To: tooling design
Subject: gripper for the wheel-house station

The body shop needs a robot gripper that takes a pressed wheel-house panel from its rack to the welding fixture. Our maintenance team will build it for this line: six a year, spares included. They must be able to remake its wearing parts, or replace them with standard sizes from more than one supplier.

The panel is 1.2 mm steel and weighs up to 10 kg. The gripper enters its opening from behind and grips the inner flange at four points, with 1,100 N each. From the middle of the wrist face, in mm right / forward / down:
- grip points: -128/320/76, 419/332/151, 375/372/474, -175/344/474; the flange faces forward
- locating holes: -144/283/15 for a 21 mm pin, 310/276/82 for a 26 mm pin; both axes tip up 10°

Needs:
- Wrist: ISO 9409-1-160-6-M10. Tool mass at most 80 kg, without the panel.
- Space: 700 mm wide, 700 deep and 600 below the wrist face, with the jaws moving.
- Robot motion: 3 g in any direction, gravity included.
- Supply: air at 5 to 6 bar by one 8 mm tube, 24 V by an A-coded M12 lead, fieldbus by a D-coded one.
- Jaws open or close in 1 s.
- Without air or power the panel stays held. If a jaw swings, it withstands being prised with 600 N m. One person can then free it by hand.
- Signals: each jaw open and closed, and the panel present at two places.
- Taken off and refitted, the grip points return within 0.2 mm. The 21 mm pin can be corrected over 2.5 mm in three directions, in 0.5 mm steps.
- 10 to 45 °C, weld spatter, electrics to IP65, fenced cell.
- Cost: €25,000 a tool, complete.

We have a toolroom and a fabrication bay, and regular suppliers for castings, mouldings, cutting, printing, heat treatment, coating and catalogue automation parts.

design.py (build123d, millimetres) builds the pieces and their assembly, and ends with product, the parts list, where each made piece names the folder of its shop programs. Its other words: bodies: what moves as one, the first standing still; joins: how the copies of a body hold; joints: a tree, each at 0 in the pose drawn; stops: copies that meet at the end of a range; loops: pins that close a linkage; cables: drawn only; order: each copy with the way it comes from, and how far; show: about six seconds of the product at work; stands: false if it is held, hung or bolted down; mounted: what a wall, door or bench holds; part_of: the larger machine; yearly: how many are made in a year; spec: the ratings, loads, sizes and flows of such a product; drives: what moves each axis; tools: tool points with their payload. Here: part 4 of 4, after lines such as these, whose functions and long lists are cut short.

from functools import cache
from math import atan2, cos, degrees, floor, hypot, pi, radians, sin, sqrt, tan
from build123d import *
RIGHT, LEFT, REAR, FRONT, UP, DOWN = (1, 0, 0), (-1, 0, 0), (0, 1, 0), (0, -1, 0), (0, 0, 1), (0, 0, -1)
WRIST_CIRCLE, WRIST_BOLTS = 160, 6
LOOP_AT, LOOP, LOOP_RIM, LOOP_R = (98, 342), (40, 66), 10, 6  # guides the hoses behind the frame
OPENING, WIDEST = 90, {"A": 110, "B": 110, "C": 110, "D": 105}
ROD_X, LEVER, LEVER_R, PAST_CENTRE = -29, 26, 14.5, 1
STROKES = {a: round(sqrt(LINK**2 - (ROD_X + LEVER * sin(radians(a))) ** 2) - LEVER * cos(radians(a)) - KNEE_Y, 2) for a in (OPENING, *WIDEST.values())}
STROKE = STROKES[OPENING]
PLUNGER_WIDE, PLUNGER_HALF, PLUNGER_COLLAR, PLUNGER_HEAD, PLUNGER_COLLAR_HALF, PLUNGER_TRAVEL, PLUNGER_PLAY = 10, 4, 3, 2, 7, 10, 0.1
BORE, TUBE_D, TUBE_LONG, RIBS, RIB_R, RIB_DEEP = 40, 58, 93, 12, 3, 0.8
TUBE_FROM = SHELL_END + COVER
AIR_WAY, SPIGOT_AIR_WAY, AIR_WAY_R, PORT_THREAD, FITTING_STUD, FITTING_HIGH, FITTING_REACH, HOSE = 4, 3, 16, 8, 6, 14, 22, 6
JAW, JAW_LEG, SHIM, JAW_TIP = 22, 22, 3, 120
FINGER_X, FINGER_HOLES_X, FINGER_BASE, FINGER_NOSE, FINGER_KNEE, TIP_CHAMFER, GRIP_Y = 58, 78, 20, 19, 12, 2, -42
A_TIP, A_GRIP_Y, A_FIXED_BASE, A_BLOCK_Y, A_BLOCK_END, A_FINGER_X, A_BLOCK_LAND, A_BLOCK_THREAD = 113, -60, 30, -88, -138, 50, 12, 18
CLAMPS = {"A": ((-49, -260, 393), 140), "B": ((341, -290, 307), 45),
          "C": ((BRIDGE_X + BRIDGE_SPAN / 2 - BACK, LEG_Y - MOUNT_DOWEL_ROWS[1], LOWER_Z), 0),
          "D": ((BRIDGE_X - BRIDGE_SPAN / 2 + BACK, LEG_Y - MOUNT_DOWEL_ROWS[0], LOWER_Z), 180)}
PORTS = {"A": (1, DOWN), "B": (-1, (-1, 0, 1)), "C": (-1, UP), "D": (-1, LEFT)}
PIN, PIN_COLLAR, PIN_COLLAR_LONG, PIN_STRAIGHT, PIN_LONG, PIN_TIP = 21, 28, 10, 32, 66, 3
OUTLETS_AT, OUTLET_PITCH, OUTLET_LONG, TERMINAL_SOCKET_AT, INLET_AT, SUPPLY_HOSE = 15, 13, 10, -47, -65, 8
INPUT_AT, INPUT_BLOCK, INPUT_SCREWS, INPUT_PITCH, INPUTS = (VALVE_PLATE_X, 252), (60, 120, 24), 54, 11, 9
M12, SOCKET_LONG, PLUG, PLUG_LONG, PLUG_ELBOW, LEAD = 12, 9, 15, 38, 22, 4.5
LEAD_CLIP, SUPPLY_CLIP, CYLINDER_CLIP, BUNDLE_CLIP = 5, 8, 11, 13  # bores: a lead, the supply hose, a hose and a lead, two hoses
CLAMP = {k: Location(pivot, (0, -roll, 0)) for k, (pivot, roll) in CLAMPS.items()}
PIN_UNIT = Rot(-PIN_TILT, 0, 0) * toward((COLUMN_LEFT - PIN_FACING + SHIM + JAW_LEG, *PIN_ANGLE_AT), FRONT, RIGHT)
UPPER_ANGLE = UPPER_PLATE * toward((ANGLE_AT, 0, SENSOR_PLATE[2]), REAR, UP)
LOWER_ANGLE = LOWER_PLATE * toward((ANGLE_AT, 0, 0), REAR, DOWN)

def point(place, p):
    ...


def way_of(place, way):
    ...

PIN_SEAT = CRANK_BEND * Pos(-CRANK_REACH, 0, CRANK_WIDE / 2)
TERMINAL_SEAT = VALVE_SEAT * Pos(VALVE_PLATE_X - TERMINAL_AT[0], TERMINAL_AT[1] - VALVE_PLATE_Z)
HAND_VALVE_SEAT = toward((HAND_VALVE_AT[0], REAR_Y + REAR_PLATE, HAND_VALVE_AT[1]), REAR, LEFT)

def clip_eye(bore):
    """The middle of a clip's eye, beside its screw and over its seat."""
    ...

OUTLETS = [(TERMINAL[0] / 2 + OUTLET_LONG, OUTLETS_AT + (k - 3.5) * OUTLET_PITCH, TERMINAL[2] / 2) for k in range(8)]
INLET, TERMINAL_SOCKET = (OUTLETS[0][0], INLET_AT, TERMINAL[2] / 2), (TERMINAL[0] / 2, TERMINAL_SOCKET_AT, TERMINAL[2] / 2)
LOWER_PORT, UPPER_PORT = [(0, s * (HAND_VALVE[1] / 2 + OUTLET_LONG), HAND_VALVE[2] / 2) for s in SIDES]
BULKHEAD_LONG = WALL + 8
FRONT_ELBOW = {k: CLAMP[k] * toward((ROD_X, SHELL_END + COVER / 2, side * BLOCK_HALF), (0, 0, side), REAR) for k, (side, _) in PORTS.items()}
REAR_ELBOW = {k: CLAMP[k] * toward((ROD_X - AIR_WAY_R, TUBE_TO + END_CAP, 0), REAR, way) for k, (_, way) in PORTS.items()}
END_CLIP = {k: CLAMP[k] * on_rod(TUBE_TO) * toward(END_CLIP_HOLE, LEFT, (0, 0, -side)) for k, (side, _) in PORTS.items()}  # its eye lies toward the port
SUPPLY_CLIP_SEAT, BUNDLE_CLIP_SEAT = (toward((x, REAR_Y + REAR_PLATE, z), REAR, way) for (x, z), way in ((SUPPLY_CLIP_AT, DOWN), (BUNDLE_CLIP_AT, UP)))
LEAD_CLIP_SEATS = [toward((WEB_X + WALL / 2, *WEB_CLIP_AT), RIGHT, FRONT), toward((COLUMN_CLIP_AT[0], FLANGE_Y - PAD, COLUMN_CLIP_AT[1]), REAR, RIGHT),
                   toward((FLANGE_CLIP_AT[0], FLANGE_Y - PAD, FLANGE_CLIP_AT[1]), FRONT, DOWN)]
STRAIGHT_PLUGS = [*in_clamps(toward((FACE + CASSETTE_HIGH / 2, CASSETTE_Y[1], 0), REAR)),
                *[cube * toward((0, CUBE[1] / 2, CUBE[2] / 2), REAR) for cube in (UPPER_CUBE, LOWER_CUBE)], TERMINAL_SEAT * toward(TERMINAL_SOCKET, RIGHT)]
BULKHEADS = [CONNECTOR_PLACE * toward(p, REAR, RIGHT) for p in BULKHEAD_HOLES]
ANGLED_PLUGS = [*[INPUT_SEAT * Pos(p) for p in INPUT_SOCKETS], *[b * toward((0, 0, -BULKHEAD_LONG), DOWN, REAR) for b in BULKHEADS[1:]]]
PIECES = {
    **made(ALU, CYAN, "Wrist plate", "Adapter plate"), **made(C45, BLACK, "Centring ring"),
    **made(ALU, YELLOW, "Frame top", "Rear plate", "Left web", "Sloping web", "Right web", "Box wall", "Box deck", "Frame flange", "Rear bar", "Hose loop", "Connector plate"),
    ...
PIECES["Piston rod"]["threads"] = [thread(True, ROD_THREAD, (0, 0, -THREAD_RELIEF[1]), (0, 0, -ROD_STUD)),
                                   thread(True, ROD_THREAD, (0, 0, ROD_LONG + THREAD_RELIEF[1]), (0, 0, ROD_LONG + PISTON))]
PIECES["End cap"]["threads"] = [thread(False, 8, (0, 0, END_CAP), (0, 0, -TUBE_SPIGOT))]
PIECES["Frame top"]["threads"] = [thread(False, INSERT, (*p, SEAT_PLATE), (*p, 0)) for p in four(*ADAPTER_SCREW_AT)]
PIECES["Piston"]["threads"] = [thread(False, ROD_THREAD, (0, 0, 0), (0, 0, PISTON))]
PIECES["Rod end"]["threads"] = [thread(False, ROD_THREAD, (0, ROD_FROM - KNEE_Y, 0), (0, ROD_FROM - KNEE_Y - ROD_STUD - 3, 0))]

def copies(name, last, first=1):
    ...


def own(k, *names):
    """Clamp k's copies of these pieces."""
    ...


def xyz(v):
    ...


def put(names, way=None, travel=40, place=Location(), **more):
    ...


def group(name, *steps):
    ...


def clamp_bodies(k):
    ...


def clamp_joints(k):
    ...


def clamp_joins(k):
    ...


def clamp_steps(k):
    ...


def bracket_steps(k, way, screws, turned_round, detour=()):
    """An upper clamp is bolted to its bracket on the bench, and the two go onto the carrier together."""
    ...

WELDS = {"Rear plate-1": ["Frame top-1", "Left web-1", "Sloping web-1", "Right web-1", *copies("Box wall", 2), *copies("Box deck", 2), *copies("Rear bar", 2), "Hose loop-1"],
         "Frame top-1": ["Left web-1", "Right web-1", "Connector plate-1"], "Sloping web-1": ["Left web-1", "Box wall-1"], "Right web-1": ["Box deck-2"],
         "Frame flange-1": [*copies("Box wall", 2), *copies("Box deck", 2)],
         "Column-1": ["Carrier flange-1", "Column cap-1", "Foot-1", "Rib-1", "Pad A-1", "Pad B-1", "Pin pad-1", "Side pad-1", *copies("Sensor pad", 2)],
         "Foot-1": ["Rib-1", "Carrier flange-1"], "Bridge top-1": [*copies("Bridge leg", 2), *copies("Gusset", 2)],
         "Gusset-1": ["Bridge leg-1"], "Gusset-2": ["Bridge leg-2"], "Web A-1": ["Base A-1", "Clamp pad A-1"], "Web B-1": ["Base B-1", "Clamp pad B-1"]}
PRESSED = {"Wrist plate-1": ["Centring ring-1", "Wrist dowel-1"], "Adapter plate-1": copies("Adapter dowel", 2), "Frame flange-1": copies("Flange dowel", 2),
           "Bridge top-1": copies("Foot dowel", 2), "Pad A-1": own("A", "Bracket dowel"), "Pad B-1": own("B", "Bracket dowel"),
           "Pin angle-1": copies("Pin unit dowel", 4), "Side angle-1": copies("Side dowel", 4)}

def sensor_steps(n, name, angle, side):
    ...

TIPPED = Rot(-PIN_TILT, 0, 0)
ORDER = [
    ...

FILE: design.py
    put("Connector plate-1", REAR),
    group("carrier", put("Column-1"), put("Foot-1", DOWN), put("Carrier flange-1", REAR), put(["Rib-1"], FRONT, 130), put("Column cap-1", UP),
          put(["Pad A-1", "Pin pad-1", "Sensor pad-2"], LEFT), put(["Pad B-1", "Side pad-1", "Sensor pad-1"], RIGHT)),
    group("bridge", put("Bridge top-1"), put(copies("Bridge leg", 2), DOWN), put(copies("Gusset", 2), DOWN, 120), put(copies("Foot dowel", 2), UP),
          put(own("C", "Mount dowel", "Mount diamond pin"), RIGHT), put(own("D", "Mount dowel", "Mount diamond pin"), LEFT)),
    *[step for k in CLAMPS for step in clamp_steps(k)],
    put(copies("Thread insert", 4), UP), put("Grommet-1", RIGHT), put("Lower grommet-1", REAR),
    put(["Supply clip-1", "Bundle clip-1"], REAR), put(copies("Clip screw", 6, 5), REAR), put("Lead clip-1", RIGHT), put("Clip screw-7", RIGHT),
    put(copies("Flange dowel", 2), FRONT), put("@carrier", FRONT, 100), put(copies("Flange screw", 4), REAR, 180),
    put("Lead clip-2", REAR), put("Clip screw-8", REAR),
    put("@bridge", DOWN), put(copies("Foot washer", 4), UP), put(copies("Foot screw", 4), UP),
    put("@clamp C", RIGHT), put(own("C", "Mount screw"), LEFT), put("@clamp D", LEFT), put(own("D", "Mount screw"), RIGHT),
    *sensor_steps(1, "Upper sensor", UPPER_ANGLE, RIGHT),
    group("pin", put("Cranked arm-1"), *[put(ring, FRONT, place=TIPPED) for ring in copies("Thick shim ring", 2) + copies("Thin shim ring", 2)],
          put("Locating pin-1", FRONT, 60, TIPPED), put("Pin washer-1", REAR, place=TIPPED), put("Pin nut-1", REAR, place=TIPPED)),
    group("pin angle", put("Pin angle-1"), put(copies("Pin unit dowel", 4, 3), DOWN, place=TIPPED), put(copies("Pin unit dowel", 2), LEFT),
          *[put(leaf, LEFT, 80) for leaf in copies("Thick leaf", 2) + copies("Thin leaf", 2)]),
    put("@pin angle", path=[[20, 0, 0], [0, -120, 0]]), put(copies("Pin pad screw", 2), LEFT),
    *[put(leaf, DOWN, place=TIPPED) for leaf in copies("Thick leaf", 4, 3) + copies("Thin leaf", 4, 3)], put("@pin", DOWN, place=TIPPED), put(copies("Crank screw", 2), DOWN, 60, TIPPED),
    group("side unit", put("Side angle-1"), put(copies("Side dowel", 4, 3), UP, place=TIPPED), put("Block shim-1", UP, place=TIPPED), put("Pin block-1", UP, place=TIPPED),
          put("Block screw-1", DOWN, 60, TIPPED), put("Side pin-1", FRONT, 60, TIPPED), put("Pin set screw-1", RIGHT), put(copies("Side dowel", 2), LEFT), put("Side shim-1", LEFT)),
    *bracket_steps("A", LEFT, copies("Bracket screw", 2), copies("Pad screw", 2), detour=[[0, 0, -40]]), put("@side unit", RIGHT), put(copies("Side screw", 2), RIGHT, 110),
    *bracket_steps("B", RIGHT, copies("Bracket screw", 5, 3), "Pad screw-3"), *sensor_steps(2, "Lower sensor", LOWER_ANGLE, LEFT),
    put("Lead clip-3", FRONT), put("Clip screw-9", FRONT),
    put(["Air bulkhead-1", "M12 bulkhead-1", "Bus bulkhead-1"], REAR, 50), put(copies("Bulkhead nut", 3), FRONT, 20),
    put("Valve plate-1", REAR), put(copies("Valve plate screw", 4), REAR), put(["Valve terminal-1", "Input block-1", "Hand valve-1"], REAR), put(copies("Unit screw", 8), REAR, 60),
    put([*copies("Angled plug", INPUTS - 1), "Bus plug-1"], REAR), put([f"Angled plug-{INPUTS}", "Bus plug-2"], FRONT, 15), put("Straight plug-7", LEFT),
    group("adapter", put("Adapter plate-1"), put(copies("Adapter dowel", 2), UP), put("Wrist plate-1", UP), put(copies("Layer screw", 2), DOWN),
          put(["Centring ring-1", "Wrist dowel-1"], UP)),
    put("@adapter", UP), put(copies("Adapter washer", 4), UP, 60), put(copies("Adapter screw", 4), UP, 60)]


def line(d, finish, start, corners, end):
    """From one mouth, round these corners, into another; a mouth is a point and the way that it looks."""
    points = [start[0], *[Vector(c) if isinstance(c, (tuple, Vector)) else (start if n == 0 else end)[0] + (start if n == 0 else end)[1] * c for n, c in enumerate(corners)], end[0]]
    through = [(start[0], start[1])]
    for before, corner, after in zip(points, points[1:], points[2:]):
        come, go = (corner - before).normalized(), (after - corner).normalized()
        reach = 3.4 * d * tan(radians(come.get_angle(go) / 2))
        through += [(corner - come * reach, come), (corner + go * reach, go)]
    through.append((end[0], -end[1]))
    return {"d": d, "finish": finish, "through": [["frame", xyz(p), xyz(way)] for p, way in through]}


def mouth(place, at, way):
    return point(place, at), way_of(place, way)


def looped(file, y, low, high):
    """Straight up through the hose loop: hoses in its first file, leads in its second."""
    return [(LOOP_AT[0] + 9 * file - 5, y, z) for z in (low, high)]


def clipped(seat, bore, way, beside=0, over=0, before=20, after=20):
    """Straight through a clip along way, so far from the middle of its eye."""
    y, z = clip_eye(bore)
    eye = point(seat, (0, y + beside, z + over))
    return [eye - Vector(way) * before, eye + Vector(way) * after]


def front_hose(k, before):
    """Through the clip on the end cap, outside the lead, and on to the cover's elbow."""
    return [*clipped(END_CLIP[k], CYLINDER_CLIP, FRONT, over=2.3, before=before, after=24), point(CLAMP[k], (-56, 168, PORTS[k][0] * 38)), 12]


def cassette_lead(k, before):
    """Through the same clip, and round the tube on the port's side."""
    round_tube = [point(CLAMP[k], (x, y, PORTS[k][0] * z)) for x, y, z in ((-48, 196, 39), (8, 184, 39))]
    return [*clipped(END_CLIP[k], CYLINDER_CLIP, FRONT, over=-3.1, before=before, after=22), *round_tube, 26]


def hose(outlet, corners, elbow):
    return line(HOSE, "black plastic", mouth(TERMINAL_SEAT, OUTLETS[outlet], RIGHT), corners, mouth(elbow, (FITTING_REACH, 0, FITTING_HIGH), RIGHT))


def lead(port, corners, plug, angled=False):
    tail = lambda p, angled: mouth(p, (PLUG_ELBOW, 0, PLUG_ELBOW), RIGHT) if angled else mouth(p, (0, 0, PLUG_LONG), UP)
    return line(LEAD, "black rubber", tail(ANGLED_PLUGS[port], True), corners, tail(plug, angled))


# Air: 5 bar (6 at most) from the robot's dress pack, by the air bulkhead, the hand valve and 8 mm hoses to the valve terminal; two 6 mm tubes from each valve
# to its cylinder. On every valve the first outlet opens the clamp, at the cover, and the second shuts it, at the end cap.
# 24 V sensor rail, 0.4 A: from the robot's cabinet (PELV, fused 4 A there) by the M12 bulkhead to the input block, which feeds four cassettes
# (open, closed) and two part sensors.
# 24 V valve rail, 0.4 A: the second pair of the same lead, fused likewise, through the block's IO-Link port to the eight coils. The cell's emergency stop
# cuts this rail; the bistable valves then stay as they are, and the toggles hold the part with or without air.
# Clips, grommets and the loop hold each line every 150 to 300 mm; between them, lines that run together are tied to each other.
# Fieldbus: by the bus bulkhead to the input block. Its connectors are D-coded and all others A-coded, so 24 V can't be plugged onto the bus.
# Pins of the supply: 1 and 3 sensor rail, 2 and 4 valve rail. Valves (IO-Link class B): 1 and 3 sensor rail, 4 data, 2 and 5 valve rail.
# Cassettes and part sensors: 1 and 3 sensor rail, 4 open or part, 2 closed. Bus: 1 and 3 send, 2 and 4 receive.
# There is no brake, encoder or fan. The jaws have no guard: the tool works only in a fenced cell.
CABLES = [
    hose(0, [22, (136, -12, 77), *front_hose("C", 30)], FRONT_ELBOW["C"]),
    hose(1, [22, (136, -15, 90), (190, -40, 108), 24], REAR_ELBOW["C"]),
    hose(2, [22, (136, -24, 103), *front_hose("D", 40)], FRONT_ELBOW["D"]),
    hose(3, [22, (136, -52, 116), 40], REAR_ELBOW["D"]),
    hose(4, [96, *clipped(BUNDLE_CLIP_SEAT, BUNDLE_CLIP, UP, -3.1, after=50), (96, 42, 284), (96, -34, 284), (240, -35, 264), (280, -36, 264), *front_hose("B", 36)], FRONT_ELBOW["B"]),
    hose(5, [84, *clipped(BUNDLE_CLIP_SEAT, BUNDLE_CLIP, UP, 3.1, after=35), (106, 42, 275), 181], REAR_ELBOW["B"]),
    hose(6, [80, *looped(0, 61, 305, 378), *front_hose("A", 60)], FRONT_ELBOW["A"]),
    hose(7, [65, looped(0, 73, 305, 400)[1], (40, 60, 405), 24], REAR_ELBOW["A"]),
    line(SUPPLY_HOSE, "black plastic", mouth(TERMINAL_SEAT, INLET, RIGHT), [95, *clipped(SUPPLY_CLIP_SEAT, SUPPLY_CLIP, UP), 10], mouth(HAND_VALVE_SEAT, LOWER_PORT, FRONT)),
    line(SUPPLY_HOSE, "black plastic", mouth(HAND_VALVE_SEAT, UPPER_PORT, REAR), [18, *looped(0, 50, 322, 425), 40],
         mouth(BULKHEADS[0], (0, 0, -BULKHEAD_LONG - SOCKET_LONG), DOWN)),
    lead(0, [60, (139, 108, 61), (100, 108, 61), 30], STRAIGHT_PLUGS[6]),
    lead(1, [46, (123, 108, 86), (123, -8, 86), (190, -30, 66), *cassette_lead("C", 40)], STRAIGHT_PLUGS[2]),
    lead(2, [84, (121, 94, 100), (121, -8, 100), *cassette_lead("D", 60)], STRAIGHT_PLUGS[3]),
    lead(3, [66, (121, 84, 114), (121, -10, 114), (66, -60, 108), *clipped(LEAD_CLIP_SEATS[2], LEAD_CLIP, UP, before=83, after=45), 32], STRAIGHT_PLUGS[5]),
    lead(4, [68, (131, -28, 268), (284, -29, 268), *cassette_lead("B", 44)], STRAIGHT_PLUGS[1]),
    lead(5, [67, *looped(1, 60, 318, 394), (60, 56, 390), *cassette_lead("A", 44)], STRAIGHT_PLUGS[0]),
    lead(6, [97, *looped(1, 67, 320, 400), (134, 50, 415), (134, 5, 420), *clipped(LEAD_CLIP_SEATS[0], LEAD_CLIP, FRONT), (124, -103, 440),
             *clipped(LEAD_CLIP_SEATS[1], LEAD_CLIP, RIGHT), (230, -102, 490), 70], STRAIGHT_PLUGS[4]),
    lead(7, [67, *looped(1, 74, 322, 400), 24], ANGLED_PLUGS[INPUTS], angled=True),
    lead(8, [97, *looped(1, 81, 324, 385), 40], ANGLED_PLUGS[INPUTS + 1], angled=True)]

PUSH = pi * BORE**2 / 4 / 10  # newtons for each bar, closing; opening, the rod takes a sixth off
GRIP = 1100  # newtons on the sheet: 120 N m at the shaft
PAYLOAD = 10  # kg: upright, the pressing hangs on the pins; facing down, on the four moving fingers
GRIP_AT = {k: point(CLAMP[k], (tip - FINGER_NOSE / 2, y, 0)) for k in CLAMPS for tip, y in [(A_TIP, A_GRIP_Y) if k == "A" else (JAW_TIP, GRIP_Y)]}

product = {
    "name": "Body-shop robot gripper",
    "yearly": 6,
    "part_of": "industrial robot",
    "stands": False,
    "mounted": ["Wrist plate-1"],
    "pieces": PIECES,
    "bodies": {"frame": [], **{name: members for k in CLAMPS for name, members in clamp_bodies(k).items()}},
    "joins": [*[[a, b, "weld"] for a, others in WELDS.items() for b in others], *[[b, a, "press"] for a, others in PRESSED.items() for b in others],
              *[join for k in CLAMPS for join in clamp_joins(k)]],
    "joints": [joint for k in CLAMPS for joint in clamp_joints(k)],
    "loops": [{"between": [f"links {k}", f"arm {k}"], "at": xyz(point(CLAMP[k], (0, -LEVER, 0))), "axis": xyz(way_of(CLAMP[k], DOWN))} for k in CLAMPS],
    "stops": [stop for k in CLAMPS for stop in (
        {"joint": f"cylinder {k}", "at": 0, "between": own(k, "Rod end", "Release plunger")},
        {"joint": f"cylinder {k}", "at": STROKES[WIDEST[k]], "between": own(k, "Piston rod", "Opening screw")},
        *[{"joint": f"release {k}", "at": at, "between": own(k, "Release plunger", "Lower shell")} for at in (0, PLUNGER_TRAVEL)])],
    "drives": [{"joint": f"cylinder {k}", "by": own(k, "Cylinder tube", "Piston"), "rated": round(5 * PUSH), "peak": round(6 * PUSH), "speed": round(STROKE)} for k in CLAMPS],
    "tools": [{"on": "Locating pin-1", "at": xyz(point(PIN_UNIT * PIN_SEAT, (0, 0, PIN_STRAIGHT))), "payload_kg": PAYLOAD},
              *[{"on": f"Moving finger {k}-1", "at": xyz(GRIP_AT[k]), "payload_kg": PAYLOAD / len(CLAMPS)} for k in CLAMPS]],
    "cables": CABLES,
    "order": ORDER,
    "show": [{"move": {f"cylinder {k}": STROKE for k in CLAMPS}, "seconds": 1.2}, {"move": {"cylinder C": 0, "cylinder D": 0}, "seconds": 1.2},
             {"move": {"cylinder A": 0, "cylinder B": 0}, "seconds": 1.2}, {"move": {f"cylinder {k}": STROKE for k in CLAMPS}, "seconds": 1.2},
             {"move": {f"cylinder {k}": 0 for k in CLAMPS}, "seconds": 1.2}],
    "spec": {"grams": 65000,
             "ip": 65,  # of the electrics; the clamps' heads only keep out dust and spatter
             "volts": 24, "mates": [["Wrist plate-1", f"PCD {WRIST_CIRCLE}"]],
             "work": [{"drive": f"cylinder {k}", "by": "fluid", "out": f"clamp {k}", "travel": WIDEST[k], "rated": round(5 * PUSH)} for k in CLAMPS],
             "flows": [{"of": "air", "bar": 6, "in": xyz(point(elbow, (FITTING_REACH - 2, 0, FITTING_HIGH))), "out": xyz(point(CLAMP["C"], (ROD_X - AIR_WAY_R, TUBE_FROM + TUBE_LONG / 2, 0))),
                        "open": {"cylinder C": stroke}, "bore": SPIGOT_AIR_WAY} for elbow, stroke in ((REAR_ELBOW["C"], 0), (FRONT_ELBOW["C"], STROKE))],
             "loads": [{"in": own("C", "Cylinder tube")[0], "bar": 6}, {"joint": "clamp C", "newton_metres": 600},
                       *[{"on": f"Fixed finger {k}-1", "newtons": GRIP, "way": list(REAR), "at": xyz(GRIP_AT[k])} for k in "AB"]]},  # C and D have the jaws of B
}
